Subject: robot arm for our trimming cells

We build laser cutting cells that trim pressed sheet-metal parts, and sell them through machine dealers, who install and service them. We want our own six-axis robot arm with a fibre-laser cutting head, 400 a year.

It must reach 2.55 m from its first axis to the wrist centre and carry 40 kg, because dealers also fit heavier tools. The load's centre may lie 150 mm ahead of the tool face and 150 mm off its axis. Work stations stand all round the arm, so there can be no dead sector. We need 150°/s on the three main axes and 200°/s on the wrist axes, all moving together. The nozzle should return to the same cut line within 0.3 mm.

Arm and head should stay under 550 kg, on a base within 750 × 600 mm. Our bed plate has three pairs of M16 threads, 120° apart, at radii of 217 and 250 mm. Dealers' tools need six M10 on a 100 mm circle, a 63 mm recess and an 8 mm dowel hole.

Our drive cabinet stands apart and supplies 400 V and 24 V. The laser fibre is 14 mm thick with a QBH plug. Its light spreads by at most 0.12 rad to each side, and it must not bend tighter than 200 mm radius. A spring balancer overhead can carry its loop. Cutting gas is nitrogen at 20 bar, nozzles are M11 × 0.75, and the focus must move 8 mm each way.

The cells are full of smoke and metal dust. An operator must be able to change the protective glass without opening the optics. The arm must know its position after a power cut, and each axis must be freed by hand with the drives off.

We are a machine works without a gear grinder, and cannot spend more than about 5,000 dollars on tooling for one part. Complete cost should stay below 25,000 dollars.

**Design reasoning**

**Full stretch sets the joints**

I start with the arm held straight out. With the load's centre 150 mm ahead of the tool face and 150 mm off its axis, and a face 135 mm from the wrist centre, the load hangs on a lever of √(285² + 150²) = 322 mm. So 400 N asks 129 N m of axes 4 and 5, and 60 N m of axis 6.

The links give the reach: 175 mm from axis 1 to axis 2, a lower arm of 1,095 mm, then √(175² + 1,270²) = 1,282 mm to the wrist centre. That makes 2,552 mm.

For axis 2 I need link masses, which are estimates until castings are weighed: lower arm 110 kg, elbow 80, forearm 30, wrist 30. Then 9.81 × (110 × 0.55 + 80 × 1.10 + 30 × 1.75 + 30 × 2.38 + 40 × 2.70) gives about 3,730 N m. Axis 3 sees about 1,200 N m. At rest, links and load tip axis 1 with about 4,230 N m.

Bought cycloidal reducers suit these three joints. They bring their own main bearings, and their makers grind what we cannot.

| Axis | Motor at stall | Ratio | Rated / peak at the joint | Load asks |
|---|---|---|---|---|
| 1 | 11 N m | 141:1 | 1,300 / 2,900 N m | acceleration only |
| 2 | 26 N m | 169:1 | 3,700 / 9,200 N m | 3,730 N m |
| 3 | 11 N m | 161:1 | 1,500 / 3,700 N m | 1,200 N m |

Axis 2 has nothing spare for continuous holding at full stretch, though ample torque for moves. A spring balancer would relieve it, but would have to stand behind the shoulder, where motor 1 and the cables are. I leave it out and save weight further along the arm instead.

Axis 1 has about 830 kg m² to swing at full stretch, so its peak torque reaches 150°/s in about 0.75 s. Its reducer's bearings are rated for 7,000 N m of tilt, and for 14,100 at an emergency stop. Axis 2's peak torque at full stretch would tip them with about 10,000 N m, so the controller keeps the tilt of every other move under 7,000 N m, and that peak for emergency stops.

**Weight moves back toward the shoulder**

Motors for axes 5 and 6 could sit at the wrist and save two long shafts. Each weighs 5.2 kg, and moving the pair back to axis 3 takes 10.4 × 9.81 × 1.28 = 131 N m off axis 2. So all three wrist motors lie in the elbow. Concentric shafts run through the forearm: a 34 mm tube for axis 5, and an 18 mm bar inside it for axis 6.

The forearm tube is A356 aluminium. Its plain length, 626 mm with an 8 mm wall, weighs about 4 kg. In iron it would weigh 11 kg and add 123 N m at axis 2. Bending near its root is about 790 N m on a section of 114 mm outside and 98 mm inside, or 12 MPa. The elbow housing, its cover and the gearbox nose are aluminium too.

Base, frame, lower arm and wrist housing are ductile iron, because stiffness matters more there. Iron is more than twice as stiff as aluminium in the same section. The lower arm is a hollow ten-sided shell with 7 mm walls, carried on one side, so it needs no second shoulder bearing.

All these shapes are hollow and carry bosses and seats, and several hold oil. At 400 a year, sand casting needs only patterns and core boxes, which suit the tooling limit best; die-casting tools would not fit it. Welding would add fixtures and labour for every arm. I leave 3 mm of stock on the large machined faces, and chill or feed the heavy lugs.

**A full circle, with a stop and cables**

A fixed stop would cost a sector as wide as the pin and lug together. I hang a 40 mm steel pin in the frame instead. The base's lug swings it 15° to either side, so axis 1 reaches 180° each way and still has a hard stop. At 175°/s, though, the loaded arm brings ½ × 830 × 3.05² = 3.9 kJ. The pin bends at 60 kN and would have to give 64 mm, which it can't, so the stop needs a damper.

Motor 1 stands 145 mm behind the axis and drives a hollow reducer through a spur pair. That frees the middle for a liner of 40 mm bore. Four 14 mm cables in a square, 2 mm apart, need 37 mm. A loop in the base gives them length to twist.

Two cables go to motors 1 and 2. The other two loop past axes 2 and 3 to the elbow and branch there. No motor cable enters the wrist. The laser fibre stays outside in three clips and arches to the head with 2,600 mm of free length, its crest on the cell's balancer.

**The wrist gears**

Three precision hollow reducers would give the least play, but would strain the cost aim. I use three identical 1.3 kW motors and gears that we hob ourselves; an outside shop grinds the flanks. Axis 4 has two 7:1 spur stages, 49:1 in all. Axes 5 and 6 each have two spur stages and a bought bevel pair, 50.4:1. Two mitre gears then turn the flange.

Axes 4 and 5 are rated at 175 N m, and axis 6 at 80 N m. Through the mitre gears, axis 6's load also bears on axis 5's drive: 400 N × (285 + 150) mm = 174 N m, before the wrist's own weight. Motor 5's reserve must be worked out, or its ratio raised. The mitre gears limit axis 6: at its 200 N m peak I estimate their tooth flanks to be almost at their endurance limit, and no larger pair fits the 136 mm drum. Their maker must confirm that load before release.

Our gears are 16MnCr5, case-hardened; the wheels of the wrist drives are shrunk on as well as keyed. Wrist motors shift 0.1 mm in their seats to set their pinions, and shims set the bevel meshes. One cheek gear serves both drives, turned end for end.

The drives are coupled: motor 6 must also follow axes 4 and 5. With all three at 200°/s in the worst sense it turns at 3,710 rpm, under its rated 4,000. At their individual top speeds it would need about 5,560 rpm, above its limit of 5,000, so the controller caps that combination at 5,000 rpm.

The tool flange is held by one M16 screw at 120 kN. Friction carries 120 kN × 0.15 × 14.4 mm = 259 N m, more than the 200 N m peak, and four 6 mm dowels back it.

**The head**

A 100 mm lens collimates the light and a 200 mm lens focuses it. Moving the fibre by 1 mm therefore moves the focus by about 4 mm. The socket slides 2.5 mm each way on a ring of 1 mm pitch, which gives 10 mm each way.

Two protective windows sit in drawers, each held by two M4 screws. The upper one stays in place below the lens while the lower, dirtier one is changed. A front no taller than its slot would leave a slit of 0.2 mm, by which fine dust could creep in above the upper glass. So each drawer's front stands about 5 mm over the slot above and below, on a frame of open-cell sponge rubber that is squeezed from 4 to 2 mm; the drawer's far end stops on the slot's floor and sets that squeeze. The pores let leaking gas out. Should they clog, 20 bar over the whole front would pull 2.4 kN on each M4 screw, about half of what it bears. The nozzle hangs in a cone that shifts 1 mm each way onto the beam. Most head parts are turned or milled aluminium, anodised; the fibre socket is stainless steel and the nozzle copper.

**Assembly and service**

Reducer 1 goes into the frame, and the base is screwed on from below. Shoulder, lower arm and elbow follow. Forearm and gearbox nose are built on the bench as one unit, and the wrist as another. Each locates on two dowels, one in a slot, so spares fit without matching. The layshaft must be slid in by hand past a wheel with 0.2 mm to spare.

The base holds the position board with a lithium cell, and six brake buttons under a gasketed guard.

**Check against the request**

- Reach: met, 2,552 mm.
- Payload: met for single moves, with 9,200 N m at axis 2's peak. The heat of repeated ones has to be worked out, as motor 2's 6.6 kW at 4,500 rpm are only 14 N m. Holding by axis 5 is open too. Missed by about 1% for unlimited holding at full stretch. With the 14 kg head alone it is about 3,030 N m and well inside. With the full load, the controller sets the brakes once the arm has stood stretched out for a minute.
- Full circle: met for the arm, ±180°. With the laser fibre fitted it is to be tested, since the cell's program must keep the fibre from winding up.
- Speed: met. The joints reach 175°/s and at least 250°/s singly. At 150 and 200°/s together, motors 2 and 6 turn at 4,225 and 3,710 rpm, under their rated 4,500 and 4,000.
- Cut line within 0.3 mm: missed when the load on the gears reverses. Play in axis 6 adds up to 1.2 mrad, and the nozzle tip is 360 mm from that axis, so it can move 0.43 mm; axes 4 and 5 can each add almost 0.4 mm, and the large reducers' own lost motion comes on top. Each program must therefore enter its cut from one side and always run it the same way, so that the gears bear on the same flanks every time; whether 0.3 mm then holds, with the large reducers too, is to be tested. If not, the cheek gears' play of 0.08 mm must come down first.
- Mass: met by estimate, 479 of 550 kg.
- Base size: met, about 675 × 517 mm of 750 × 600.
- Bed plate, tool face, fibre plug, nozzle thread and supply: met, with M16 pairs at 217 and 250 mm, six M10 on 100 mm, a 63 mm recess, an 8 mm dowel hole, QBH, M11 × 0.75, 400 V and 24 V.
- Fibre bend: to be tested over the whole range of axis 5.
- Focus travel: met, 10 mm each way. At the lowest setting the light is about 15 × 0.12 = 1.8 mm wide where it enters the nozzle's 2 mm bore, plus twice the fibre's core, whose width we still have to ask; so the nozzle must be centred closely.
- Glass change: met for the lower glass, which takes the dirt. Changing the upper one opens the space under the lens.
- 20 bar gas and dust sealing: to be tested, and with it how well the drawers' sponge frames hold back fine dust and let leaking gas out.
- Position after a power cut: provided for, to be tested.
- Release by hand: met, with 24 V from the cabinet. Mains alone could not free anyone trapped in a power cut, so a 24 V battery of 7 A h in the cabinet backs the release; at the full 4 A it lasts about an hour. Axes 2 and 3 must be propped first, since their links drop when the brakes open, and so must a heavy tool, which can swing axes 4 to 6. The cabinet must also short the windings of motors 2 and 3 during release, from the same battery, so that the links only sink; that circuit isn't in the model yet, and how fast they sink has to be worked out.
- Tooling and total cost: not costed. Sand patterns, our own wrist gears and repeated motors serve them. Before release, quotes must show each part's tooling within 5,000 dollars and the whole below 25,000.

One limit remains: with axis 5 folded far over, the long head can strike the forearm. The controller's tool limits bar that.

design.py (build123d, millimetres) builds the pieces and their assembly, and ends with product, the parts list, where each made piece names the folder of its shop programs. Its other words: bodies: what moves as one, the first standing still; joins: how the copies of a body hold; joints: a tree, each at 0 in the pose drawn; loops: pins that close a linkage; couples: gears, screws, belts and cables; cables: drawn only; order: each copy with the way it comes from, and how far; show: about six seconds of the product at work; stands: false if it is held, hung or bolted down; mounted: what a wall, door or bench holds; slack: loose by nature, but captive; part_of: the larger machine; carries: the load of its use; yearly: how many are made in a year; spec: the ratings, loads, sizes and flows of such a product; turn: leaves its place by turning; drives: what moves each axis; tools: tool points with their payload. Part 1 of 5:

FILE: design.py
"""Six-axis laser cutting robot: 40 kg payload, 2.55 m reach, with a fibre-laser cutting head.

Each link has x forward, y to the robot's left and z up when the lower arm stands upright and the forearm lies level.
A sketch across X has the coordinates (y, z), across Y (x, z), across Z (x, y); a third number rounds that corner.
"""

from collections import namedtuple
from functools import cache
from math import acos, atan, atan2, cos, degrees, pi, radians, sin, tan

from build123d import *


# ---------------------------------------------------------------- kinds of sizes
# Machined features; side is where the cutter, or the screw, comes from.
Seat = namedtuple("Seat", "side at d top floor core lead", defaults=(0, 0))  # round recess; core: cast opening; lead: chamfer of a fit
Flat = namedtuple("Flat", "side box top floor cutter lead", defaults=(0,))  # milled face or slot
Holes = namedtuple("Holes", "side at d top depth pitch reamed point", defaults=(0, False, 0))  # tapped if it has a pitch; point: the drill's, where it matters
Slot = namedtuple("Slot", "side at d top depth length turn lead")  # for a dowel of diameter d, which it locates across only
Undercut = namedtuple("Undercut", "side d top floor core")  # recess behind a narrower bore
Bolts = namedtuple("Bolts", "side at d length head face kind", defaults=("ISO4762",))  # head: under the heads; face: where the thread starts
# Round pieces: steps of (diameter, up to), or ((from, to diameter), up to) for a cone; grooves (diameter, from, to).
Turned = namedtuple("Turned", "start outside inside grooves threads", defaults=((), (), ()))
Thread = namedtuple("Thread", "male d pitch mouth end")
BACKLASH, FIXED_BACKLASH, BEVEL_BACKLASH = 0.025, 0.04, 0.005  # off each tooth: of spur gears whose motor is shifted into mesh, of those on fixed centres, and of the shimmed bevels
Teeth = namedtuple("Teeth", "module count start end shift thin", defaults=(0, BACKLASH))
Bevel = namedtuple("Bevel", "module count mate face shift")
Key = namedtuple("Key", "shaft start length width height sunk corner", defaults=(0,))  # DIN 6885 A, or B with that corner radius
Ring = namedtuple("Ring", "bore outside width")  # bearings, seals, nuts, circlips
Motor = namedtuple("Motor", "side length flange pilot pitch screw shaft reach rotor stator seal")  # rotor, stator and shaft seal: their outer diameters
Reducer = namedtuple("Reducer", "body flange flange_from flange_to length carrier pilot sun ratio bore bearing", defaults=(0, (23, 14, 10)))  # bearing: start, height, width

PITCH = {3: 0.5, 4: 0.7, 5: 0.8, 6: 1, 8: 1.25, 10: 1.5, 12: 1.75, 16: 2}
CLEARANCE = {3: 3.4, 4: 4.5, 5: 5.5, 6: 6.6, 8: 9, 10: 11, 12: 13.5, 16: 18.5}
HEAD = {3: 5.5, 4: 7, 5: 8.5, 6: 10, 8: 13, 10: 16, 12: 18, 16: 24}
SOCKET = {3: 2.5, 4: 3, 5: 4, 6: 5, 8: 6, 10: 8, 12: 10, 16: 14}
STOCK = 3  # on the machined faces of castings
EDGE = 0.5  # chamfer of turned edges
SLIP, SPIGOT_SLIP = 0.03, 0.1  # play of a shaft, and of a spigot in a milled seat
TIGHT, SNUG = 0.02, 0.01  # interference of hubs and large bearings, and of small bearings (k5) and housings (N7)
LAND = 0.06  # what is ground off a bright bar for a seal
HUB_GRIP = 0.0008  # a keyed gear's interference, as a share of its bore: it is free at 90 C, and is pushed home at 120 C, well under its temper of 180 C
ALLOY_GRIP = 0.00065  # the same of an outer ring in an aluminium casting: it holds up to 85 C
DRILL_POINT = 140
CENTRE = [(0, 0)]


def polar(r, angle, about=(0, 0)):
    return about[0] + r * cos(radians(angle)), about[1] + r * sin(radians(angle))


def circle_of(d, count, first=0.0, about=(0, 0)):
    return [polar(d / 2, first + 360 * k / count, about) for k in range(count)]


def corners_of(u, v, about=(0, 0)):
    return [(about[0] + i * u, about[1] + j * v) for i, j in ((1, 1), (-1, 1), (-1, -1), (1, -1))]


def shifted(corners, by):
    return [(u + by[0], v + by[1], *r) for u, v, *r in corners]


def sign(side):
    return 1 if side[0] == "+" else -1


def shrink(bore):
    return round(HUB_GRIP * bore, 3)


def alloy_seat(bearing):
    return round(bearing.outside * (1 - ALLOY_GRIP), 2)


def tip(teeth):
    return teeth.module * (teeth.count + 2 + 2 * teeth.shift)


def centres(a, b):
    return a.module * (a.count + b.count) / 2


def tapped(bolts):
    return Holes(bolts.side, bolts.at, bolts.d, bolts.face, bolts.length - abs(bolts.head - bolts.face) + 2 * PITCH[bolts.d], PITCH[bolts.d])


def cleared(bolts):
    return Holes(bolts.side, bolts.at, CLEARANCE[bolts.d], bolts.head, abs(bolts.head - bolts.face) + STOCK + 1)


def spotted(bolts, depth=STOCK, room=2):
    return Seat(bolts.side, bolts.at, HEAD[bolts.d] + room, bolts.head + sign(bolts.side) * depth, bolts.head)


def keyseat(key):
    return Flat("+X", (-key.width / 2, key.start, key.width / 2, key.start + key.length), key.shaft / 2 + 0.5, key.shaft / 2 - key.sunk, 2 * key.corner or key.width)


def dowel_seats(side, face, hole, slot):
    """A reamed hole for one guide dowel, and for the other a slot, H8 across, that points at that hole."""
    depth, turn = GUIDE_DOWEL - GUIDE_SUNK + 1, degrees(atan2(hole[1] - slot[1], hole[0] - slot[0]))
    return [Holes(side, [hole], 6, face, depth, reamed=True), Slot(side, slot, 6, face, depth, GUIDE_SLOT, turn, EDGE)]


def oil_port(side, at, face, depth, sunk=STOCK):
    return [Seat(side, at, PLUG_COLLAR + 3, face + sign(side) * sunk, face), Holes(side, at, PLUG_D, face, depth, PLUG_PITCH)]


def saddle_bolts(side, saddles):
    return [Bolts(side, circle_of(SADDLE_HOLES, 2, turn, at), 6, 8, face + sign(side) * SADDLE_T, face, "ISO7380") for at, face, turn in saddles]


def saddle_pads(at, turn):
    return [at, *circle_of(SADDLE_HOLES, 2, turn, at)]


def saddle_cuts(side, saddles):
    return [Seat(side, saddle_pads(at, turn), 26, face + sign(side) * STOCK, face) for at, face, turn in saddles] + [tapped(b) for b in saddle_bolts(side, saddles)]


# ---------------------------------------------------------------- axes
SHOULDER = (175, 495)  # axis 2, ahead of axis 1 and above the floor
LOWER_ARM = 1095
ELBOW_OFFSET = 175
FOREARM = 1270
FLANGE_FACE = 135
POSE = (-3, -33, 29, -15, -5.55, -9.45)
RANGES = ((-180, 180), (-90, 150), (-180, 75), (-400, 400), (-125, 120), (-400, 400))

# ---------------------------------------------------------------- bought units
LARGE_MOTOR = Motor(180, 254, 26, 130, 71, 12, 32, 45, 112, 162, 52)  # axis 2
MIDDLE_MOTOR = Motor(130, 230, 14, 110, 51, 8, 24, 45, 76, 114, 42)  # axes 1 and 3
SMALL_MOTOR = Motor(90, 196, 10, 70, 35, 6, 22, 22, 41.4, 72, 40)  # axes 4 to 6, with a bored shaft for a pressed-in pinion
MOTOR_SPIGOT, MOTOR_SHOULDER, MOTOR_GLAND, MOTOR_TAP = 6, 20, 14, 22
MOTOR_SEAL_WIDTH = 7  # DIN 3760 A, in the spigot, with its lip toward the gears: it keeps their oil from winding and brake
MOTOR_FACET, MOTOR_LID = (9, 28), 3  # the slope on a motor's cover, deep and long, and its lid
MOTOR_SEAM, MOTOR_END_SHIELD = 0.8, 16  # the joints of flange, stator and end shield
SOCKET_PLATE, SOCKET_PLATE_T, SOCKET_PLATE_SCREWS = (24, 17), 3, (19, 12)  # half sizes of the plate that carries a motor's socket, and of its screws' pattern
MOTOR_SOCKET, MOTOR_PLUG_LENGTH = Ring(16, 23, 8), 30  # M23 x 1, keyed, for power, brake and resolver
AIR_GAP, ROTOR_HOLES = 0.5, {LARGE_MOTOR: (22, circle_of(68, 8)), MIDDLE_MOTOR: (12, circle_of(48, 8))}  # the holes lighten a rotor's laminations
MOTOR_STATIONS = dict(stator=(0.16, 0.54), shield=(0.57, 0.63), brake=(0.63, 0.78), resolver=(0.78, 0.87), gland=0.86)  # shares of its length
REDUCER_1 = Reducer(244, 282, 18, 33, 82, 220, 120, 70, 36.75, 54, (10, 18, 16))  # its two roller bearings take the robot's tipping moment
REDUCER_2 = Reducer(284, 325, 72, 94, 124, 250, 160, 26, 169)
REDUCER_3 = Reducer(190, 228, 16, 38, 92, 170, 110, 22, 161)
CARRIER_FLANGE, PLANET_WIDTH, RING_PINS, CASE_RING_AT = 23, 8, 40, 8
PLUG_D, PLUG_PITCH, PLUG_COLLAR, PLUG_LENGTH = 10, 1, 14, 8  # DIN 908
SOCKET_D, SOCKET_PITCH, SOCKET_NUT = 16, 1.5, 3  # panel thread of the round connectors
HARNESS_D, HARNESS_SPREAD = 14, 8  # each cable lies that far off the harness's middle
GROMMET = Ring(44, 52, 8)  # its hole, its lips and the wall between them
SADDLE_T, SADDLE_WIDTH, SADDLE_ROOM, SADDLE_HOLES, SADDLE_LENGTH, SADDLE_BEND = 1.5, 18, (38, 33), 62, 78, 1.5
SADDLE_EYE, SADDLE_EYES = 5, 18  # for a cable tie
INSERT_LIP, INSERT_HEIGHT = 2, SADDLE_ROOM[1] + 1  # the saddle squeezes the rubber onto the cables
CELL_D, CELL_LENGTH = 33, 61
FIBRE_D, CLIP_T, CLIP_WIDTH, CLIP_TAB = 14, 2, 18, 13
PAD_SIDE, PAD_HEIGHT, PAD_FLOOR = 62, 17, 9
DAMPER_OUTLINE = [(-14, -27, 4), (12, -27, 4), (27, -12, 4), (27, 12, 4), (12, 27, 4), (-14, 27, 4)]
DAMPER_HEIGHT, DAMPER_FLOOR = 46, 38
PLAQUE = [(30, 0, 3), (19, 12, 3), (-19, 12, 3), (-30, 0, 3), (-19, -12, 3), (19, -12, 3)]  # cast beside axes 1 to 3, for their direction marks
DAMPER_SLEEVE, PAD_SLEEVE = (Ring(8.4, 10, length) for length in (DAMPER_FLOOR, PAD_FLOOR))  # the screws are tightened on these
DAMPER_CUTS = [Seat("+Z", CENTRE, HEAD[8] + 2, DAMPER_HEIGHT, DAMPER_FLOOR), Holes("+Z", CENTRE, DAMPER_SLEEVE.outside - 0.2, DAMPER_FLOOR, DAMPER_FLOOR + 1)]

# ---------------------------------------------------------------- base
BASE_TOP, BASE_RIM, BASE_DECK, BASE_REAR, BASE_WALL = 163, 12, 141, -283, 8
BASE_DRUM = [(0, BASE_RIM - STOCK), (215, BASE_RIM - STOCK), (212, 100, 8), (192, 128, 8), (124, 131, 10), (104, 150, 5), (116, 157), (116, BASE_TOP + STOCK), (0, BASE_TOP + STOCK)]
BASE_ROOM = [(0, -1), (166, -1), (166, 24), (205, 28, 6), (203, 97, 6), (187, 119, 6), (112, 121, 8), (97, BASE_DECK - STOCK, 4), (57, BASE_DECK - STOCK), (57, 170), (0, 170)]
FEET, FOOT_TOP = (0, 120, 240), 38
FOOT_PLAN = [(170, -78), (275, -44, 8), (275, 44, 8), (170, 78)]
FOOT_PAD = (198, -34, 271, 34)
FOOT_NOTCH, FOOT_NOTCH_AT = 24, (228, 4)  # for a lever, in the end and both sides of each foot
FOOT_GUSSET = [(FOOT_TOP - 2, [(165, -72), (246, -50, 4), (246, 50, 4), (165, 72)]), (127, [(165, -54), (186, -50, 4), (186, 50, 4), (165, 54)])]
BOLT_NICHE = [(182, -26, 14), (290, -44), (290, 44), (182, 26, 14)]
BASE_RIBS, BASE_RIB_WIDTH = 18, 20
BASE_RIB = [(100, 125), (190, 125), (189, 143, 3), (128, 143, 8), (112, 156), (100, 156)]
STOP_HOLES = circle_of(300, 6, 30)  # for extra stops of axis 1
BASE_LUG, BASE_LUG_SPAN = [(-24, 124), (24, 124), (11, 176, 3), (-11, 176, 3)], (-196, -150)  # its flanks lean as the swung stop pin does
LUG_PLINTH, RIB_TOP = (-188, -30, -156, 30), 142
REAR_SECTION = [(-174, 10, 6), (174, 10, 6), (169, 178, 10), (150, 190, 10), (-150, 190, 10), (-169, 178, 10)]
REAR_FRONT, REAR_FLOOR, REAR_TOP = -140, 25, 190
REAR_SCOOP = [(0, 126), (198, 126), (208, 200), (0, 200)]  # the stop pin's way
REAR_WINDOW = (-146, 42, 146, 164)
BASE_PAD_AT, REAR_HOLES = (-245, 98), corners_of(25, 138, (-245, 0))  # M8 for the user's equipment
HARNESS_RIB, HARNESS_RIB_FACE, HARNESS_HEIGHT = [(-58, 18), (36, 18), (36, 110, 20), (-58, 110, 20)], -216, 76
HARNESS_LOOP = [(HARNESS_RIB_FACE - 4, 0, 0), (-200, 0, 0), (-128, 64, 80), (-52, 132, 0), (96, 132, 0), (162, 66, -90), (96, 0, 180), (80, 0, 180)]  # x, y, heading
FLOOR_BOLTS = Bolts("+Z", [polar(r, a) for a in FEET for r in (217, 250)], 16, FOOT_TOP - 2, FOOT_TOP - 2, 0)  # the shanks are drawn down to the floor only
BASE_BOLTS = Bolts("-Z", circle_of(165, 12, 15), 12, 40, BASE_DECK, BASE_TOP)
DRAIN_AT, DRAIN_D, DRAIN_RING, DRAIN_PLUG, DRAIN_FACE = (86, 0), 6, (8, 2), (0, 151), 126  # axis 1 drains through its reducer's carrier and the base's neck
BOTTOM_D, BOTTOM_T = 380, 2
BOTTOM_BOLTS = Bolts("-Z", [polar(180, a + b) for a in FEET for b in (38, 82)], 6, 10, BASE_RIM - BOTTOM_T, BASE_RIM, "ISO7380")
BASE_PAD_BOLT = Bolts("+Z", [BASE_PAD_AT], 8, 20, REAR_TOP + PAD_FLOOR, REAR_TOP)
GASKET_T = 1
HOOD_FRONT, HOOD_REAR, HOOD_WALL = BASE_REAR - GASKET_T, -366, 5
HOOD_FLANGE = (-168, 20, 168, 186)
HOOD_ROWS = [(HOOD_FRONT - 6, (-165, 26, 165, 183)), (HOOD_REAR - STOCK, (-161, 30, 161, 180))]
HOOD_EAVES = [(-288, -163), (-288, 163), (-384, 160, 14), (-401, 0, 300), (-384, -160, 14)]
HOOD_ROOF = [(176, HOOD_EAVES), (180, HOOD_EAVES), (188, [(-288, -150), (-288, 150), (-372, 147, 14), (-388, 0, 300), (-372, -147, 14)])]
HOOD_WINDOW = (-136, 48, 136, 158)
HOOD_BOLTS = Bolts("-X", [(y, z) for y in (-158, 158) for z in (48, 158)], 6, 20, HOOD_FRONT - 8, BASE_REAR)
PANEL, PANEL_T = (-152, 33, 152, 173), 5
PANEL_BOLTS = Bolts("-X", [(y, z) for y in (-144, 0, 144) for z in (41, 165)], 5, 12, HOOD_REAR - PANEL_T, HOOD_REAR, "ISO7380")
POWER_AT, POWER_CUTOUT, POWER_FLANGE, POWER_BACK = (-72, 82), (86, 36), (116, 46), -351
POWER_BOLTS = Bolts("-X", corners_of(51.5, 16, POWER_AT), 4, 8, HOOD_REAR - PANEL_T - 4, HOOD_REAR - PANEL_T)  # size 16 B housing
PANEL_SOCKETS = [(24, 68), (24, 98)]
CELL_BOLT = Bolts("+X", [(56, 84)], 4, 6, HOOD_REAR + CLIP_T, HOOD_REAR)
# Each earth tag lies on machined metal that is masked from the paint: a spot face of the plate, and an ear in the base's window; a conical spring washer, captive on its screw, keeps it pressed
EARTH_TAG, EARTH_WASHER, EARTH_SPOT, EARTH_SKIM, EARTH_EAR = Ring(5.3, 11, 1), Ring(5.3, 11, 1.2), 16, 0.2, 24
EARTH_BOLTS = [Bolts(side, [at], 5, 8, face + sign(side) * (EARTH_TAG.width + EARTH_WASHER.width), face)
               for side, at, face in (("+X", (-115, 135), HOOD_REAR - EARTH_SKIM), ("-X", (-110, 49), BASE_REAR))]
PANEL_SPOT = Seat("+Z", EARTH_BOLTS[0].at, EARTH_SPOT, PANEL_T, PANEL_T - EARTH_SKIM)
BOARD_T, BOARD_HOLE = 1.6, 3.2
BRAKE_BOARD, BRAKE_BOARD_AT, BRAKE_STANDOFF = (170, 40), (0, 136), 20
BRAKE_BOARD_HOLES = [(-80, 0), (-24, 0), (24, 0), (80, 0)]
BUTTONS = [(24 * k - 60, 8) for k in range(6)]
BUTTON_D, BUTTON_SUNK, BUTTON_BODY, BUTTON_PINS, BUTTON_PIN_HOLE = 9, 0.5, (8, 13, 15), (0, 4.7, -4.7), 1.8
GUARD, GUARD_T = (-84, 133, 84, 157), 3  # the lid that seals and guards the brake buttons
GUARD_BOLTS = Bolts("-X", [(y, 147) for y in (-75, 0, 75)], 4, 8, HOOD_REAR - PANEL_T - GASKET_T - GUARD_T, HOOD_REAR - PANEL_T, "DIN653")
MEASURING_BOARD, MEASURING_BOARD_AT, MEASURING_STANDOFF = (144, 104), (60, 103), 50
MEASURING_BOARD_HOLES = [(-66, -46), (-66, 6), (66, -46), (66, 46)]
PANEL_CUTS = [Holes("+Z", at, d, PANEL_T, PANEL_T + 2 * pitch, pitch) for at, d, pitch in (
    (shifted(BRAKE_BOARD_HOLES, BRAKE_BOARD_AT) + shifted(MEASURING_BOARD_HOLES, MEASURING_BOARD_AT), 3, PITCH[3]), (POWER_BOLTS.at + CELL_BOLT.at + GUARD_BOLTS.at, 4, PITCH[4]), (EARTH_BOLTS[0].at, 5, PITCH[5]))]
BASE_CUTS = [
    Holes("+Z", STOP_HOLES, 10, 143, 28, PITCH[10]),
    Seat("-Z", [polar(235, a) for a in FEET], 104, -STOCK, 0),
    Seat("-Z", CENTRE, BOTTOM_D + 4, BASE_RIM - STOCK, BASE_RIM, 330),
    spotted(BASE_BOLTS, STOCK + 3), cleared(BASE_BOLTS), tapped(BOTTOM_BOLTS),
    Seat("+Z", CENTRE, 240, BASE_TOP + STOCK, BASE_TOP, 114),
    Seat("+Z", CENTRE, REDUCER_1.pilot, BASE_TOP, BASE_TOP - 7, 114, 1),
    Seat("+Z", [DRAIN_AT], DRAIN_RING[0] + 2 * DRAIN_RING[1], BASE_TOP, BASE_TOP - 0.8 * DRAIN_RING[1]), Holes("+Z", [DRAIN_AT], DRAIN_D, BASE_TOP, BASE_TOP - DRAIN_PLUG[1] + 1),
    Flat("+Z", (DRAIN_FACE, -18, DRAIN_FACE + 12, 18), BASE_TOP, DRAIN_PLUG[1] - 10, 12),
    Flat("+Z", (BASE_REAR - 66, -210, BASE_REAR, 210), REAR_TOP + 1, 8, 63),
    spotted(FLOOR_BOLTS, room=6), cleared(FLOOR_BOLTS), tapped(BASE_PAD_BOLT)._replace(at=[BASE_PAD_AT, *REAR_HOLES]), tapped(HOOD_BOLTS), tapped(EARTH_BOLTS[1]),
    Holes("+X", [DRAIN_PLUG], PLUG_D, DRAIN_FACE, 11, PLUG_PITCH), Holes("+X", [DRAIN_PLUG], DRAIN_D + 1, DRAIN_FACE, DRAIN_FACE - DRAIN_AT[0] + 4),
]
HOOD_CUTS = [
    cleared(HOOD_BOLTS),
    Flat("-X", (-200, 0, 200, 174), HOOD_REAR - STOCK, HOOD_REAR, 63), spotted(HOOD_BOLTS), tapped(PANEL_BOLTS)._replace(depth=11),
    Flat("+X", (-200, -10, 200, 215), HOOD_FRONT + STOCK, HOOD_FRONT, 63),
]

# ---------------------------------------------------------------- frame, and the drives of axes 1 and 2
CENTRE_TEETH, PINION_1_TEETH = Teeth(2.5, 92, 258, 278, thin=0.05), Teeth(2.5, 24, 257, 279, thin=0.05)
FRAME_FOOT = BASE_TOP + REDUCER_1.flange_to
MOTOR_1_AT, MOTOR_1_FACE, MOTOR_2_FACE = (-centres(CENTRE_TEETH, PINION_1_TEETH), 0), 310, 66
ARM_FOOT_FACE = -108
OIL_ROOF, WEB_FLOOR, OUTLET_AT, OUTLET_FACE = 287, 300, (0, 354), 110
FRAME_SEAT, FRAME_SIDES = ARM_FOOT_FACE + REDUCER_2.flange_to, (-48, 38)
FRAME_SKIRT = [(0, FRAME_FOOT - STOCK), (144, FRAME_FOOT - STOCK), (142, 274, 14), (122, 296, 14), (0, 298)]
SKIRT_ROOM = [(0, 180), (119, 180), (119, 246), (122, 250), (122, 280, 3), (112, OIL_ROOF, 3), (0, OIL_ROOF)]
FRAME_DISC = [(0, FRAME_SIDES[0]), (181, FRAME_SIDES[0], 3), (183, 0), (181, 26, 8), (168, FRAME_SIDES[1], 8), (138, FRAME_SIDES[1], 6), (136, 62, 10), (0, 62)]
DISC_ROOM = [(0, -60), (162, -60), (162, FRAME_SEAT - STOCK), (139, FRAME_SEAT - STOCK), (139, 24, 4), (124, 28, 4), (120, 42, 6), (62, 42), (62, 80), (0, 80)]
MOTOR_2_BOSS = [(0, 30), (13, 30, 4), (16, 46), (0, 46)]  # in the oil room, to keep each of motor 2's screw holes blind
FRAME_WEB = [(-68, 280), (100, 280), (112, 214), (230, 264, 20), (322, 392), (175, 495), (44, 618), (-56, 482, 60)]
FRAME_WEB_ROWS = [(-46, 4), (-42, 0), (24, 0), (36, 12)]  # y, and how far the outline is drawn in
WEB_ROOM = [(-55, WEB_FLOOR, 4), (104, WEB_FLOOR, 4), (104, 330, 6), (44, 368, 90), (4, 432, 90), (-8, 526, 3), (-46, 476, 40)]
OUTLET = [(0, 20), (39, 20), (37, OUTLET_FACE, 5), (0, OUTLET_FACE)]
OUTLET_ROOM = [(0, 0), (31, 0), (30, OUTLET_FACE - GROMMET.width, 2), (18, OUTLET_FACE - GROMMET.width), (18, OUTLET_FACE + 5), (0, OUTLET_FACE + 5)]
CHIN_ROWS = [(-54, 6), (-48, 0), (46, 0), (58, 12)]
CHIN = [(100, 290, 14), (114, 212, 14), (226, 260, 16), (252, 300, 16), (175, 330, 16)]
LIFTING_EYE = [(-22, 520), (-12, 664, 36), (120, 664), (120, 520)]
EYE_HOLE = [(2, 578, 3), (4, 646, 20), (66, 646, 3)]
FRAME_CREST = [(140, 660), (150, 691, 6), (196, 691, 6), (206, 660)]
FRAME_NOTCHES = (-10, 76)  # the calibration pockets in the rim
FRAME_LUGS = [[polar(r, a, SHOULDER) + (5,) for r, a in ((172, a0), (232, a0), (232, a1), (172, a1))] for a0, a1 in ((-96, -79.5), (199.5, 212))]
FRAME_RIB, FRAME_RIB_SPAN = [(-40, 290), (-96, 290), (-96, 396, 5), (-40, 396)], (-26, -12)  # it stands on the skirt, and backs the rear lug
GEAR_CASE_ROWS = [(238, 56), (252, 68), (MOTOR_1_FACE + STOCK, 67)]  # z, half width
# In an overrun the stop pin bends over its socket's edge at 60 kN, and is then replaced; its pivot and the base's lug bear more.
STOP_PIN_AT, STOP_PIVOT, STOP_SWING = 175, 298, 15
STOP_SOCKET = (STOP_PIN_AT - 21.5, -37, STOP_PIN_AT + 21.5, 37)
STOP_PIN = Turned(153, [(40, STOP_PIVOT + 18)])
PIVOT_D, PIVOT_LENGTH, PIVOT_AT, PIVOT_FACE = 16, 70, (0, STOP_PIVOT), 210
PIVOT_SEAT = PIVOT_FACE - PIVOT_LENGTH
PIVOT_SCREW = Turned(-18, [(12, -4), (9.6, 0), (PIVOT_D, PIVOT_LENGTH), (24, PIVOT_LENGTH + 11)], threads=[Thread(True, 12, PITCH[12], -4, -18)])  # ISO 7379, tightened on its shoulder
STOP_PIN_CUTS = [Holes("+X", [PIVOT_AT], PIVOT_D + 0.5, 20, 42)]
FRAME_BOLTS = Bolts("-Z", circle_of(264, 16, 11.25), 8, 20, FRAME_FOOT - 6.5, FRAME_FOOT)
CASE_2_BOLTS = Bolts("-Y", circle_of(304, 16, 11.25, SHOULDER), 12, 40, ARM_FOOT_FACE + REDUCER_2.flange_from, FRAME_SEAT)
MOTOR_1_BOLTS = Bolts("+Z", corners_of(MIDDLE_MOTOR.pitch, MIDDLE_MOTOR.pitch, MOTOR_1_AT), 8, 25, MOTOR_1_FACE + MIDDLE_MOTOR.flange, MOTOR_1_FACE)
MOTOR_2_BOLTS = Bolts("+Y", corners_of(LARGE_MOTOR.pitch, LARGE_MOTOR.pitch, SHOULDER), 12, 45, MOTOR_2_FACE + LARGE_MOTOR.flange, MOTOR_2_FACE)
FRAME_SADDLE = ((36, 250), -148, -35)  # middle, face, turn
FRAME_PLUGS, FRAME_PLUG_FACE, SKIRT_PLUG, SKIRT_PLUG_FACE = circle_of(218, 2, 90, SHOULDER), 59, [(-20, 272)], 146  # the skirt's plug sets the oil level, half way up the centre wheel
FILL_PLUG, FILL_PLUG_FACE = [(-60, 86)], 300  # fills and vents axis 1
SKIRT_PLAQUE, SKIRT_PLAQUE_FACE, SKIRT_PLAQUE_TURN = (0, 228), 145, -25
SKIRT_HOLE, SKIRT_HOLE_FACE, FRAME_BOSS, FRAME_BOSS_FACE = [(10, 206)], 141, [polar(164, 135, SHOULDER)], 64  # M6 on each side and M8, for the calibration tools
GUIDE_HOLES_1, GUIDE_HOLES_2 = circle_of(264, 2, 67.5) + circle_of(264, 2, 112.5), [polar(173, a, SHOULDER) for a in (40, 105, 160, 310)]  # for guide pins and clamping
CENTRE_WHEEL = Turned(CENTRE_TEETH.start, [(tip(CENTRE_TEETH), CENTRE_TEETH.end)], [(66, 268), (196, CENTRE_TEETH.end)])
WHEEL_BOLTS = Bolts("+Z", circle_of(86, 6), 8, 20, CENTRE_WHEEL.inside[0][1], CENTRE_TEETH.start)
CENTRE_WHEEL_CUTS = [cleared(WHEEL_BOLTS)]
PINION_1 = Turned(PINION_1_TEETH.start, [(tip(PINION_1_TEETH), PINION_1_TEETH.end), (42, MOTOR_1_FACE - MOTOR_SHOULDER)], [(MIDDLE_MOTOR.shaft, MOTOR_1_FACE - MOTOR_SHOULDER)])
PINION_1_KEY = Key(MIDDLE_MOTOR.shaft, 266, 22, 8, 7, 4)
PINION_WASHER = Ring(8.4, 34, 4)
# The centre tube stands with the base, and takes the harness through the oil of axis 1
CENTRE_SEAL, CENTRE_RING, CARRIER_RECESS = Ring(50, 72, 8), (50, 2), 4
CENTRE_TUBE = Turned(BASE_TOP - 1, [(80, BASE_TOP + CARRIER_RECESS), (REDUCER_1.bore - SPIGOT_SLIP, 182), (CENTRE_SEAL.bore, WEB_FLOOR), ((CENTRE_SEAL.bore, 48), WEB_FLOOR + 3)],
                     [(44, WEB_FLOOR + 3)], [(REDUCER_1.bore - 3, 173, 175.7)])
TUBE_LINER = Turned(CENTRE_TUBE.start - 6, [(56, CENTRE_TUBE.start), (44.1, WEB_FLOOR + 8)], [((52, 43), CENTRE_TUBE.start - 1), ((43, 40), CENTRE_TUBE.start + 6), (40, WEB_FLOOR + 3), ((40, 42.5), WEB_FLOOR + 8)])  # the cables slide on it
CENTRE_TUBE_BOLTS = Bolts("-Z", circle_of(68, 4), 5, 12, CENTRE_TUBE.start, BASE_TOP + CARRIER_RECESS)
CENTRE_TUBE_CUTS = [cleared(CENTRE_TUBE_BOLTS)]
FRAME_CUTS = [
    Holes("-Z", GUIDE_HOLES_1, 9, FRAME_FOOT - STOCK, 100), Holes("-Y", GUIDE_HOLES_2, 8, FRAME_SIDES[0], 88),
    Seat("-Z", CENTRE, 296, FRAME_FOOT - STOCK, FRAME_FOOT, 238),
    Seat("-Z", CENTRE, REDUCER_1.body, FRAME_FOOT, BASE_TOP + REDUCER_1.length + 2, 238, 1), tapped(FRAME_BOLTS),
    Seat("-Z", CENTRE, CENTRE_SEAL.outside, OIL_ROOF, OIL_ROOF + CENTRE_SEAL.width, REDUCER_1.bore, 1),
    Flat("+Z", (-250, -100, -75, 100), MOTOR_1_FACE + STOCK, MOTOR_1_FACE, 63),
    Seat("+Z", [MOTOR_1_AT], MIDDLE_MOTOR.pilot + SPIGOT_SLIP, MOTOR_1_FACE, MOTOR_1_FACE - MOTOR_SPIGOT - 1, 76, 1), tapped(MOTOR_1_BOLTS), *oil_port("+Z", FILL_PLUG, FILL_PLUG_FACE, 16),
    Seat("-Y", [SHOULDER], REDUCER_2.flange + 4, FRAME_SIDES[0] - 3, FRAME_SEAT - STOCK, 322),
    Seat("-Y", [SHOULDER], REDUCER_2.flange + 4, FRAME_SEAT - STOCK, FRAME_SEAT, 278),
    Seat("-Y", [SHOULDER], REDUCER_2.body, FRAME_SEAT, ARM_FOOT_FACE + REDUCER_2.length + 2, 278, 1), tapped(CASE_2_BOLTS),
    *saddle_cuts("-Y", [FRAME_SADDLE]), Seat("+Y", [OUTLET_AT], GROMMET.bore, OUTLET_FACE + 1, OUTLET_FACE - GROMMET.width - 1, 36),
    Seat("+Y", [SHOULDER], 262, MOTOR_2_FACE + STOCK, MOTOR_2_FACE, 124),
    Seat("+Y", [SHOULDER], LARGE_MOTOR.pilot + SPIGOT_SLIP, MOTOR_2_FACE, MOTOR_2_FACE - MOTOR_SPIGOT - 1, 124, 1), tapped(MOTOR_2_BOLTS),
    *oil_port("+Y", FRAME_PLUGS, FRAME_PLUG_FACE, 20, 4), *oil_port("+Y", SKIRT_PLUG, SKIRT_PLUG_FACE, 28),
    *[cut for side in ("-Y", "+Y") for cut in (Seat(side, SKIRT_HOLE, 14, sign(side) * (SKIRT_HOLE_FACE + STOCK), sign(side) * SKIRT_HOLE_FACE), Holes(side, SKIRT_HOLE, 6, sign(side) * SKIRT_HOLE_FACE, 9, PITCH[6]))],
    Holes("+Y", FRAME_BOSS, 8, FRAME_BOSS_FACE, 16, PITCH[8]),
    Holes("+X", [PIVOT_AT], PIVOT_D + 0.1, PIVOT_FACE, PIVOT_LENGTH, point=118), Holes("+X", [PIVOT_AT], 12, PIVOT_SEAT, 21, PITCH[12]),
]

# ---------------------------------------------------------------- lower arm
ARM_HEAD, ARM_HEAD_FACE, ARM_WALL = (0, LOWER_ARM), -166, 7
ARM_ROWS = [(35, 137, -230, -72), (300, 128, -231, -72), (LOWER_ARM - 310, 110, -263, -133), (LOWER_ARM - 80, 101, -262, -133), (LOWER_ARM - 30, 97, -256, -133)]  # z, half width, outer and inner y
ARM_FOOT = [(0, ARM_FOOT_FACE + STOCK), (141, ARM_FOOT_FACE + STOCK), (139, -175, 6), (0, -178)]
ARM_CROWN = [(0, ARM_HEAD_FACE + STOCK), (100, ARM_HEAD_FACE + STOCK), (98, -200, 5), (0, -203)]
FOOT_DOME = [(-170, 88), (-208, 84), (-222, 66), (-229, 36)]  # y, radius
HEAD_DOME = [(-196, 60), (-234, 57), (-247, 46), (-254, 26)]
FOOT_ROOM = [(0, -100), (77, -100), (77, -120), (92, -126, 4), (92, -162, 6), (77, -170), (75, -204, 8), (58, -215, 8), (0, -221)]
HEAD_ROOM = [(0, -150), (52, -150), (50, -230, 8), (38, -240, 8), (0, -246)]
ARM_RELIEFS = [((0, 0), 245, -116), (ARM_HEAD, 182, -161)]  # about, radius, floor: where the stop lugs pass
FOOT_POCKET = [(-68, 76, 16), (0, 66, 60), (68, 76, 16), (68, 120, 16), (0, 136, 60), (-68, 120, 16)]
HEAD_POCKET = [(x, LOWER_ARM - z, r) for x, z, r in ((-56, 80, 12), (0, 96, 50), (56, 80, 12), (56, 48, 12), (0, 40, 50), (-56, 48, 12))]
ARM_SLOT, ARM_WINDOW = (-28, 250, 28, 440), (-28, 430, 28, 516)
ARM_SLOT_FLARE = [(-228, 0), (-244, 11)]  # y, and how far the slot's rim has opened
TIE_HOLES = Holes("-Y", [(-20, 472), (20, 472)], 6, -243, ARM_WALL + 3)  # for a cable tie round the harness
FOOT_BOLTS = Bolts("-Y", [polar(110, 7.5 + 15 * k) for k in (*range(-13, 1), 4, 5, 6, 7)], 12, 80, -171, ARM_FOOT_FACE)
CROWN_BOLTS = Bolts("-Y", [polar(75, 90 + 360 / 21 * k, ARM_HEAD) for k in (*range(-6, 7), 9, 10, 11, 12)], 10, 45, -196, ARM_HEAD_FACE)
DAMPER_SEATS = [((36, 210), -113), ((32, LOWER_ARM - 148), -146)]  # the front damper's screw, and its face
DAMPER_BOLTS = [Bolts("+Y", [(x, z), (-x, z)], 8, 50, face + DAMPER_FLOOR, face) for (x, z), face in DAMPER_SEATS]
ARM_SADDLES = [((0, 160), -236, 0), ((-8, LOWER_ARM - 118), -267, -32)]
ARM_BOSSES = [(56, 210, -235), (56, 510, -250), (54, 825, -267)]  # x, z, face: M8 for the user's equipment
ARM_PLAQUE, ARM_PLAQUE_FACE = (0, 280), -70.5
ARM_PAD_AT, ARM_PAD_FACE = (-157, 327), 130
ARM_PAD_BOLT = Bolts("+X", [ARM_PAD_AT], 8, 20, ARM_PAD_FACE + PAD_FLOOR, ARM_PAD_FACE)
ARM_CUTS = [
    *[cut for b, outer in zip(DAMPER_BOLTS, (-231, -263)) for cut in (Holes("-Y", b.at, 9, outer, 14), Holes("+Y", b.at, b.d - PITCH[b.d], b.face, 30), tapped(b)._replace(depth=17))],
    Seat("+Y", CENTRE, 290, ARM_FOOT_FACE + STOCK, ARM_FOOT_FACE, 154), Seat("+Y", CENTRE, REDUCER_2.pilot, ARM_FOOT_FACE, ARM_FOOT_FACE - 7, 154, 1),
    Seat("+Y", [ARM_HEAD], 236, ARM_RELIEFS[1][2] + 1, ARM_HEAD_FACE, 102), Seat("+Y", [ARM_HEAD], REDUCER_3.pilot, ARM_HEAD_FACE, ARM_HEAD_FACE - 7, 102, 1),
    spotted(FOOT_BOLTS, 8), cleared(FOOT_BOLTS), spotted(CROWN_BOLTS, 8), cleared(CROWN_BOLTS),
    *saddle_cuts("-Y", ARM_SADDLES), TIE_HOLES,
    *[Holes("-Y", [(x, z), (-x, z)], 8, face, 16, PITCH[8]) for x, z, face in ARM_BOSSES], tapped(ARM_PAD_BOLT),
]

# ---------------------------------------------------------------- gears of axes 4 to 6; x from axis 3, (y, z) from axis 4
MOTOR_WALL, GEAR_WALL, NOSE_JOINT, NOSE_WALL, NOSE_END, TUBE_START = 104, 128, 178, 226, 331, 333
PINION_4_TEETH, LAY_WHEEL_TEETH = Teeth(1, 17, 129, 143, 0.35), Teeth(1, 119, 130, 142, -0.35)
LAYSHAFT_TEETH, WHEEL_4_TEETH = Teeth(2, 14, 198, 222, 0.35, FIXED_BACKLASH), Teeth(2, 98, 200, 220, -0.35, FIXED_BACKLASH)
PINION_5_TEETH, WHEEL_5_TEETH = Teeth(1.25, 14, 161, 175, 0.35), Teeth(1.25, 148, 162, 174, -0.35)
PINION_6_TEETH, WHEEL_6_TEETH = Teeth(1.25, 14, 145, 159, 0.35), Teeth(1.25, 148, 146, 158, -0.35)
MOTOR_SHIFT = 0.1  # each wrist motor is pushed up to this far in its seat, to set the play of its pinion
LAY_ANGLE, MOTOR_ANGLES = 8, (65, 68, -32)
LAY_AT = polar(centres(LAYSHAFT_TEETH, WHEEL_4_TEETH), LAY_ANGLE)
WRIST_MOTORS = [polar(centres(PINION_4_TEETH, LAY_WHEEL_TEETH), MOTOR_ANGLES[0], LAY_AT), *(polar(centres(PINION_5_TEETH, WHEEL_5_TEETH), a) for a in MOTOR_ANGLES[1:])]
SPINDLE_BEARING, OUTER_BEARING, INNER_BEARING, LAY_BEARING = Ring(80, 125, 29), Ring(30, 55, 13), Ring(12, 28, 8), Ring(17, 35, 10)
LAY_ROLLER, LAY_FLOAT = Ring(17, 40, 12), 0.3  # the roller bearing beside the layshaft's teeth takes 3.8 kN at the peak; the shaft floats between its rib and the rear seat's floor
LAY_ROLLER_ROW, LAY_ROLLER_RIB = Ring(22.1, 35.1, 8), 25  # it comes apart: the rollers stay in the outer ring, and the inner ring slides in up to its rib
SPINDLE_SEAL, SPINDLE_NUT = Ring(130, 150, 10), Ring(75, 98, 13)
OUTER_SEAL, INNER_SEAL, SHAFT_SPRING = Ring(34, 50, 7), Ring(18, 24, 4), Ring(22, 27.5, 1.5)
# A tapered bearing's cage stands out past its cone's small face: what bears on that face keeps within the bearing's abutment diameter
SPINDLE_ABUTMENT, PINION_ABUTMENT, REAR_ABUTMENT, CAGE_ROOM = 89, 25, 24, 3  # of 32016 X, 32004 X and 32904, and the free length beside a 32004 X
FLOAT = 1  # free room behind an outer ring that slides in its seat
GUIDE_DOWEL, GUIDE_SUNK = 24, 10  # these dowels enter before the bearings do
GUIDE_SLOT = 8  # one dowel of each pair stands in a slot of this length, so that any nose fits any elbow, and any wrist any tube
SPINDLE_START, SPINDLE_COLLAR, TUBE_PILOT = 184, 307, 70
# The motor's maker presses each pinion to the floor of the shaft's bore, with the rotor backed at its far end; the cross pin secures the fit.
PINION_SHANK, PINION_GRIP, PINION_SUNK, PINION_PIN, PINION_PIN_AT = 15, 0.015, 36, 4, MOTOR_WALL + 10
PINION_MOUTH = MOTOR_WALL + SMALL_MOTOR.reach
PINION_4, PINION_5, PINION_6 = (Turned(PINION_MOUTH - PINION_SUNK, [(PINION_SHANK + PINION_GRIP, t.start), (tip(t), t.end)]) for t in (PINION_4_TEETH, PINION_5_TEETH, PINION_6_TEETH))
PINION_CUTS = [Holes("+X", [(0, PINION_PIN_AT)], PINION_PIN, PINION_SHANK / 2 + 0.5, PINION_SHANK + 2)]
# Every wheel is shrunk on, so that its seat has no play; its key clocks it and backs the fit.
LAY_KEY, SPINDLE_KEY, LAY_HUB = Key(20, 130, 25, 6, 6, 3.5), Key(75, 203.5, 22, 20, 12, 7.5, 3), 156
LAYSHAFT = Turned(GEAR_WALL - LAY_BEARING.width, [(17 + SNUG, GEAR_WALL), (20 + shrink(20), LAY_HUB), (24, LAYSHAFT_TEETH.start), (tip(LAYSHAFT_TEETH), LAYSHAFT_TEETH.end), (21, NOSE_WALL), (17 + SNUG, NOSE_WALL + LAY_ROLLER.width)])
LAY_WHEEL = Turned(LAY_WHEEL_TEETH.start, [(tip(LAY_WHEEL_TEETH), LAY_WHEEL_TEETH.end), (34, LAY_HUB)], [(20, LAY_HUB)])
WHEEL_4 = Turned(WHEEL_4_TEETH.start, [(tip(WHEEL_4_TEETH), WHEEL_4_TEETH.end), (102, NOSE_WALL)], [(75 + TIGHT - shrink(75), NOSE_WALL)])
# The spacer between the forearm's two cones is ground to the measured gap, less 0.02, for 3 kN of preload. The nut clamps wheel, cones and spacer solid against the collar with 60 kN.
FOREARM_SPACER = Turned(NOSE_WALL + SPINDLE_BEARING.width, [(SPINDLE_ABUTMENT, SPINDLE_COLLAR - SPINDLE_BEARING.width)], [(SPINDLE_BEARING.bore + SPIGOT_SLIP, SPINDLE_COLLAR - SPINDLE_BEARING.width)])
REAR_SEAL_FLOOR = SPINDLE_START + OUTER_BEARING.width + FLOAT + OUTER_SEAL.width
FOREARM_SPINDLE = Turned(SPINDLE_START, [(75 - SLIP, 203), (75 + TIGHT, NOSE_WALL + 1), (80 + TIGHT, SPINDLE_COLLAR), (130, TUBE_START), (TUBE_PILOT - SLIP, TUBE_START + 4)],
                         [(OUTER_BEARING.outside + SNUG, REAR_SEAL_FLOOR - OUTER_SEAL.width), (OUTER_SEAL.outside, REAR_SEAL_FLOOR), (46, TUBE_START + 4)], threads=[Thread(True, 75, 2, SPINDLE_START, 202)])
TUBE_BOLTS = Bolts("-X", circle_of(108, 8, 22.5), 10, 35, SPINDLE_COLLAR + 11, TUBE_START)
SPINDLE_CUTS = [spotted(TUBE_BOLTS, 11, 1)._replace(side="-Z"), cleared(TUBE_BOLTS)._replace(side="-Z"), keyseat(SPINDLE_KEY)]
WHEEL_5 = Turned(WHEEL_5_TEETH.start, [(tip(WHEEL_5_TEETH), WHEEL_5_TEETH.end), (42, SPINDLE_START)], [(30 + SNUG - shrink(30), SPINDLE_START)])
WHEEL_6 = Turned(138, [(30, WHEEL_6_TEETH.start), (tip(WHEEL_6_TEETH), WHEEL_6_TEETH.end)], [(15, WHEEL_6_TEETH.end)])
WHEEL_4_CUTS, WHEEL_5_CUTS, WHEEL_6_CUTS = ([Holes("+Z", circle_of(d, 8), 25, t.end, t.end - t.start + 1)] for d, t in ((142, WHEEL_4_TEETH), (120, WHEEL_5_TEETH), (120, WHEEL_6_TEETH)))

# ---------------------------------------------------------------- gears in the wrist; x from the wrist centre
WRIST_JOINT, WRIST_WALL, TUBE_FLOOR = -194, -172, -224
SHAFT_5_TEETH, SHAFT_6_TEETH = Teeth(1.5, 34, -207, -195, thin=FIXED_BACKLASH), Teeth(1.5, 34, -191, -179, thin=FIXED_BACKLASH)
CHEEK_TEETH, CHEEK_GEAR_LENGTH = Teeth(1.5, 33, 7.5, 19.5, thin=FIXED_BACKLASH), 43  # one gear serves both shafts, turned end for end
CHEEK_OFFSET = centres(SHAFT_5_TEETH, CHEEK_TEETH)
CHEEK_SHAFTS = [(-CHEEK_OFFSET, 0), (CHEEK_OFFSET, 0)]
CLIP_30, CLIP_15, CLIP_20, CLIP_60 = Ring(28.6, 37, 1.5), Ring(14.3, 20, 1), Ring(19, 23.4, 1.2), Ring(57, 69, 2)  # DIN 471, by their grooves and mean widths, without their lugs
SHAFT_5_KEYS = [Key(30, start, 20, 8, 5, 3.1) for start in (163.5, FOREARM - 218)]  # the low form, for the tube's wall
SHAFT_6_KEYS = [Key(15, start, 16, 5, 5, 3) for start in (140, FOREARM - 190)]

OUTER_SHOULDER, OUTER_START, OUTER_END = FOREARM + TUBE_FLOOR - OUTER_BEARING.width, 158.5, FOREARM - 191.5
FRONT_SEAL_FLOOR = OUTER_SHOULDER - 1 - OUTER_SEAL.width
# Two bushes in the outer shaft, each under one of its bearings, keep the inner shaft straight against its gears' forces
SHAFT_BUSH, BUSH_PLAY, BUSH_GRIP = Ring(18, 21, 15), 0.02, 0.05  # ISO 3547, in an H7 seat; its bore is then H9
BUSH_FLOORS = SPINDLE_START + SHAFT_BUSH.width, FOREARM + TUBE_FLOOR - SHAFT_BUSH.width
OUTER_SHAFT = Turned(OUTER_START, [(30 + SNUG, SPINDLE_START + OUTER_BEARING.width), (34 - LAND, REAR_SEAL_FLOOR + 3), (34, FRONT_SEAL_FLOOR - 3), (34 - LAND, OUTER_SHOULDER), (30 + SNUG, OUTER_END)],
                     [(INNER_SEAL.outside, OUTER_START + INNER_SEAL.width), (SHAFT_BUSH.outside, BUSH_FLOORS[0]), (20, BUSH_FLOORS[1]), (SHAFT_BUSH.outside, OUTER_END)],
                     [(CLIP_30.bore, WHEEL_5.start - 1.6, WHEEL_5.start), (CLIP_30.bore, FOREARM + SHAFT_5_TEETH.end, FOREARM + SHAFT_5_TEETH.end + 1.6)])
INNER_SHAFT = Turned(GEAR_WALL - INNER_BEARING.width, [(12 + SNUG, GEAR_WALL), (15 + shrink(15), WHEEL_6_TEETH.end), (18 - LAND, BUSH_FLOORS[0] + 3), (18, BUSH_FLOORS[1] - 3),
                                                       (18 - LAND, FOREARM + SHAFT_6_TEETH.start), (15 + shrink(15), FOREARM + WRIST_WALL), (12 + SNUG, FOREARM + WRIST_WALL + INNER_BEARING.width)],
                     grooves=[(CLIP_15.bore, WHEEL_6.start - 1.1, WHEEL_6.start)])
OUTER_SHAFT_GEAR = Turned(TUBE_FLOOR, [(42, SHAFT_5_TEETH.start), (tip(SHAFT_5_TEETH), SHAFT_5_TEETH.end)], [(30 + SNUG - shrink(30), SHAFT_5_TEETH.end)])
INNER_SHAFT_GEAR = Turned(SHAFT_6_TEETH.start, [(tip(SHAFT_6_TEETH), SHAFT_6_TEETH.end), (28, WRIST_WALL - 1)], [(15, WRIST_WALL - 1)])
CHEEK_GEAR = Turned(0, [(PINION_ABUTMENT, CAGE_ROOM), (31, CHEEK_TEETH.start), (tip(CHEEK_TEETH), CHEEK_TEETH.end), (31, CHEEK_GEAR_LENGTH - CAGE_ROOM), (PINION_ABUTMENT, CHEEK_GEAR_LENGTH)], [(17, CHEEK_GEAR_LENGTH)])
CHEEK_KEY = Key(17, 174, 36, 5, 5, 3)
# Shims are picked in steps of 0.01 on assembly: for the preload of each pair of tapered bearings, and for the play of each bevel mesh.
PINION_SHIM, SPINDLE_SHIM, CROWN_SHIM, MITRE_SHIM = Ring(36, 41.8, 0.5), Ring(20.1, REAR_ABUTMENT, 4.5), Ring(60.4, 88, 0.5), Ring(25.1, 35, 1)
PINION_BEARING, PINION_NUT, PINION_SHOULDER, CHEEK_AT = Ring(20, 42, 15), Ring(17, 28, 5), 82, -WRIST_WALL - PINION_SHIM.width
CHEEK_END = CHEEK_AT + CHEEK_GEAR_LENGTH
PINION_SLEEVE = Turned(PINION_SHOULDER + PINION_BEARING.width, [(26, CHEEK_AT - PINION_BEARING.width)], [(20.5, CHEEK_AT - PINION_BEARING.width)])
BEVEL_SHANK = Turned(68.2, [(21.5, 71), ((21.5, PINION_ABUTMENT), 76), (PINION_ABUTMENT, PINION_SHOULDER), (20 + SNUG, CHEEK_AT - 1), (17 + shrink(17), CHEEK_END - 2), (17, CHEEK_END + 7)], threads=[Thread(True, 17, 1, CHEEK_END + 7, CHEEK_END - 2)])
BEVEL_PINION, CROWN_WHEEL, MITRE = Bevel(2.5, 11, 54, 22, 0.35), Bevel(2.5, 54, 11, 22, -0.35), Bevel(3.5, 20, 20, 17, 0)
CROWN_WEB, CROWN_BACK, CROWN_HUB, CROWN_BORE = 63, 75, 78, 60  # from the wrist's middle plane, and the bore's diameter
MITRE_FRONT, MITRE_BACK = 19.5, 39.5
CROWN_SEAT, HUB_BEARING_AT, MITRE_SHOULDER = CROWN_WEB - CROWN_SHIM.width, MITRE_BACK + MITRE_SHIM.width, MITRE_FRONT - MITRE_SHIM.width
RIM_BOLTS = Bolts("+Z", circle_of(76, 8, 22.5), 6, 16, CROWN_WEB + 5.5, CROWN_SEAT)
TILT_BEARING, SUPPORT_BEARING, IDLER_BEARING = Ring(60, 90, 13), Ring(50, 80, 10), Ring(25, 52, 20.6)  # the support bearing floats: its outer ring slides in the tilting body
FRONT_BEARING, REAR_BEARING, FLANGE_NUT = Ring(35, 55, 14), Ring(20, 37, 12), Ring(20, 32, 6)
TILT_SEAL, FLANGE_SEAL, END_CAP = Ring(120, 140, 7), Ring(40, 55, 7), Ring(35, 40, 7)
TILT_BEARING_AT, IDLER_BEARING_AT, FRONT_BEARING_AT, FLANGE_SEAL_AT, END_CAP_AT, SPINDLE_NOSE = CROWN_HUB, 82, 37.5, 52, 58, 65
REAR_BEARING_AT = MITRE_BACK + SPINDLE_SHIM.width
FLANGE_NUT_AT = REAR_BEARING_AT + REAR_BEARING.width
SPINDLE_TAIL = -FLANGE_NUT_AT - FLANGE_NUT.width
TILT_CLIP_AT, SUPPORT_END = TILT_BEARING_AT + TILT_BEARING.width, HUB_BEARING_AT + SUPPORT_BEARING.width
MITRE_FLATS, MITRE_SEAT = 22, 25  # each mitre gear is pressed cold onto a hardened and ground hexagon, cut on that diameter; a tube through the rear bore backs the spindle's
SHAFT_FLATS = MITRE_FLATS + SNUG
IDLER_SHAFT = Turned(16, [(20, MITRE_FRONT), (MITRE_SEAT, HUB_BEARING_AT), (50 + SNUG, SUPPORT_END), (57, SUPPORT_END + 1.5), (88, CROWN_SEAT), (CROWN_BORE + SNUG, 73), (32, IDLER_BEARING_AT), (25 + SNUG, IDLER_BEARING_AT + IDLER_BEARING.width)],
                     grooves=[(CLIP_20.bore, MITRE_FRONT - 1.3, MITRE_FRONT)])
IDLER_CUTS = [tapped(RIM_BOLTS)._replace(depth=14)]
# The seal lands stand back from the drum and its cross bores, and each enters its seal from the closed side, by a cone.
DRUM_D, DRUM_HALF, LAND_END, CONE_END = 136, 24, 31, 33
TILT_BODY = Turned(-96, [(CROWN_BORE + SNUG, -CROWN_SEAT), (88, -CONE_END), ((TILT_SEAL.bore - 2, TILT_SEAL.bore), -LAND_END), (TILT_SEAL.bore, -DRUM_HALF), (DRUM_D, DRUM_HALF), (TILT_SEAL.bore, LAND_END),
                         ((TILT_SEAL.bore, TILT_SEAL.bore - 2), CONE_END), ((94, 88), CONE_END + 3), (88, SUPPORT_END)],
                   [(0, 26), ((64, 76.5), 31.5), (76.5, HUB_BEARING_AT), (SUPPORT_BEARING.outside + SNUG, SUPPORT_END)], [(CLIP_60.bore, -TILT_CLIP_AT - 2.15, -TILT_CLIP_AT)])
TILT_BLANK = [*TILT_BODY.outside[:2], (DRUM_D, CONE_END), TILT_BODY.outside[-1]]
TILT_ROOM = [(0, -41), (32, -41, 3), (39.5, -33.5, 3), (39.5, 16, 3), (33, 33, 3), (0, 33)]
TILT_MOUTH = [(0, 2), (29, 2), (33, 6), (33, 60), (0, 60)]
TILT_GATE, TILT_GATE_TOP = (-16, -39, 16, 39), 32  # the spindle's mitre gear goes in through it, edge first
TILT_CUTS = [
    Holes("+Z", [polar(51, a + b) for a in (90, 270) for b in (-21, -7, 7, 21)], 9, CONE_END, 2 * CONE_END + 2), tapped(RIM_BOLTS)._replace(side="-Z", top=-CROWN_SEAT),
    *[Seat(side, CENTRE, *sizes) for side, way, bore, seat, floor, mouth in (("+X", 1, FRONT_BEARING.outside - 5, FRONT_BEARING.outside, FRONT_BEARING_AT, FLANGE_SEAL_AT + FLANGE_SEAL.width + EDGE),
                                                                            ("-X", -1, REAR_BEARING.outside - 5, END_CAP.outside, END_CAP_AT, END_CAP_AT + END_CAP.width + EDGE))
      for sizes in ((bore, way * (DRUM_D / 2 + 1), way * 28), (seat + 1.2, way * DRUM_D / 2, way * mouth, bore), (seat - SNUG, way * mouth, way * floor, bore, EDGE))],
    Seat("-X", CENTRE, REAR_BEARING.outside - SNUG, -END_CAP_AT, -REAR_BEARING_AT, REAR_BEARING.outside - 5, EDGE),
]
FLANGE_SPINDLE = Turned(SPINDLE_TAIL, [(20, 1 - FLANGE_NUT_AT), (20 + SNUG, -MITRE_BACK + 0.5), (MITRE_SEAT, -MITRE_SHOULDER), (30, 18), ((30, 35 + SNUG), 30), (35 + SNUG, FRONT_BEARING_AT + FRONT_BEARING.width), (FLANGE_SEAL.bore - SLIP, SPINDLE_NOSE)],
                        threads=[Thread(True, 20, 1, SPINDLE_TAIL, 1 - FLANGE_NUT_AT)])
FLANGE_BOLT = Bolts("+Z", CENTRE, 16, 65, 110, SPINDLE_NOSE)  # tightened to 120 kN, which keeps the joint shut up to 700 N m
FLANGE_DOWELS = circle_of(29, 4)
DOWEL_SLIP_HOLE = 6.05  # the dowels are pressed into the spindle and slip into the flange, which its spigot centres
FLANGE_SPINDLE_CUTS = [tapped(FLANGE_BOLT), Holes("+Z", FLANGE_DOWELS, 6, SPINDLE_NOSE, 8, reamed=True)]

# ---------------------------------------------------------------- wrist housing and tool flange
TOOL_FLANGE = Turned(SPINDLE_NOSE - 5, [(46, 106), ((46, 54), 112), ((54, 90), 116), ((90, 125), 125), (125, FLANGE_FACE)], [(FLANGE_SEAL.bore, SPINDLE_NOSE), (17.5, FLANGE_BOLT.head), (26, 127), (63, FLANGE_FACE)])
TOOL_BOLTS = Bolts("+Z", circle_of(100, 6), 10, 20, FLANGE_FACE + 5.5, FLANGE_FACE)
TOOL_DOWEL = [(0, 50)]
TOOL_FLANGE_CUTS = [tapped(TOOL_BOLTS)._replace(depth=23), Holes("+Z", TOOL_DOWEL, 8, FLANGE_FACE, 9, reamed=True), Holes("-Z", FLANGE_DOWELS, DOWEL_SLIP_HOLE, SPINDLE_NOSE, 9, reamed=True)]
SLOT, COVER_SEAT, WRIST_SIDE, CAP_SEAT, WRIST_BORE, CAP_BORE = 25, 95, 107, 112, 143, 46
WRIST_SHELL = [(0, -WRIST_SIDE), (93, -WRIST_SIDE, 2), (99, -95, 8), (99, -42, 10), (88, -22), (88, 75, 14), (70, 104, 14), (44, CAP_SEAT + STOCK), (0, CAP_SEAT + STOCK)]
WRIST_ROOM = [(0, -120), (68, -120), (68, -75), (89, -71, 6), (89, -44, 6), (66, -39), (66, 36), (73, 36), (73, 39), (80, 44, 4), (80, 72, 10), (64, 97, 8), (36, 101, 4), (35, 80), (20, 80), (20, 125), (0, 125)]
WRIST_FLANGE = [(84, 58, 8), (62, 80, 8), (-62, 80, 8), (-84, 58, 8), (-84, -58, 8), (-62, -80, 8), (62, -80, 8), (84, -58, 8)]
WRIST_NECK = [(-178, 77, 68, 32), (-100, 79, 79, 34), (-30, 74, 84, 22)]  # x, half width, half height, chamfer
WRIST_COLLAR = -175
WRIST_SLOT = [(WRIST_COLLAR, 63), (-80, 63), (-56, 38), (-56, -38), (-80, -63), (WRIST_COLLAR, -63), (WRIST_COLLAR, -120), (120, -120), (120, 120), (WRIST_COLLAR, 120)]
GEAR_ROOM = [(79, 24, 20), (26, 56, 14), (-26, 56, 14), (-79, 24, 20), (-79, -24, 20), (-26, -56, 14), (26, -56, 14), (79, -24, 20)]
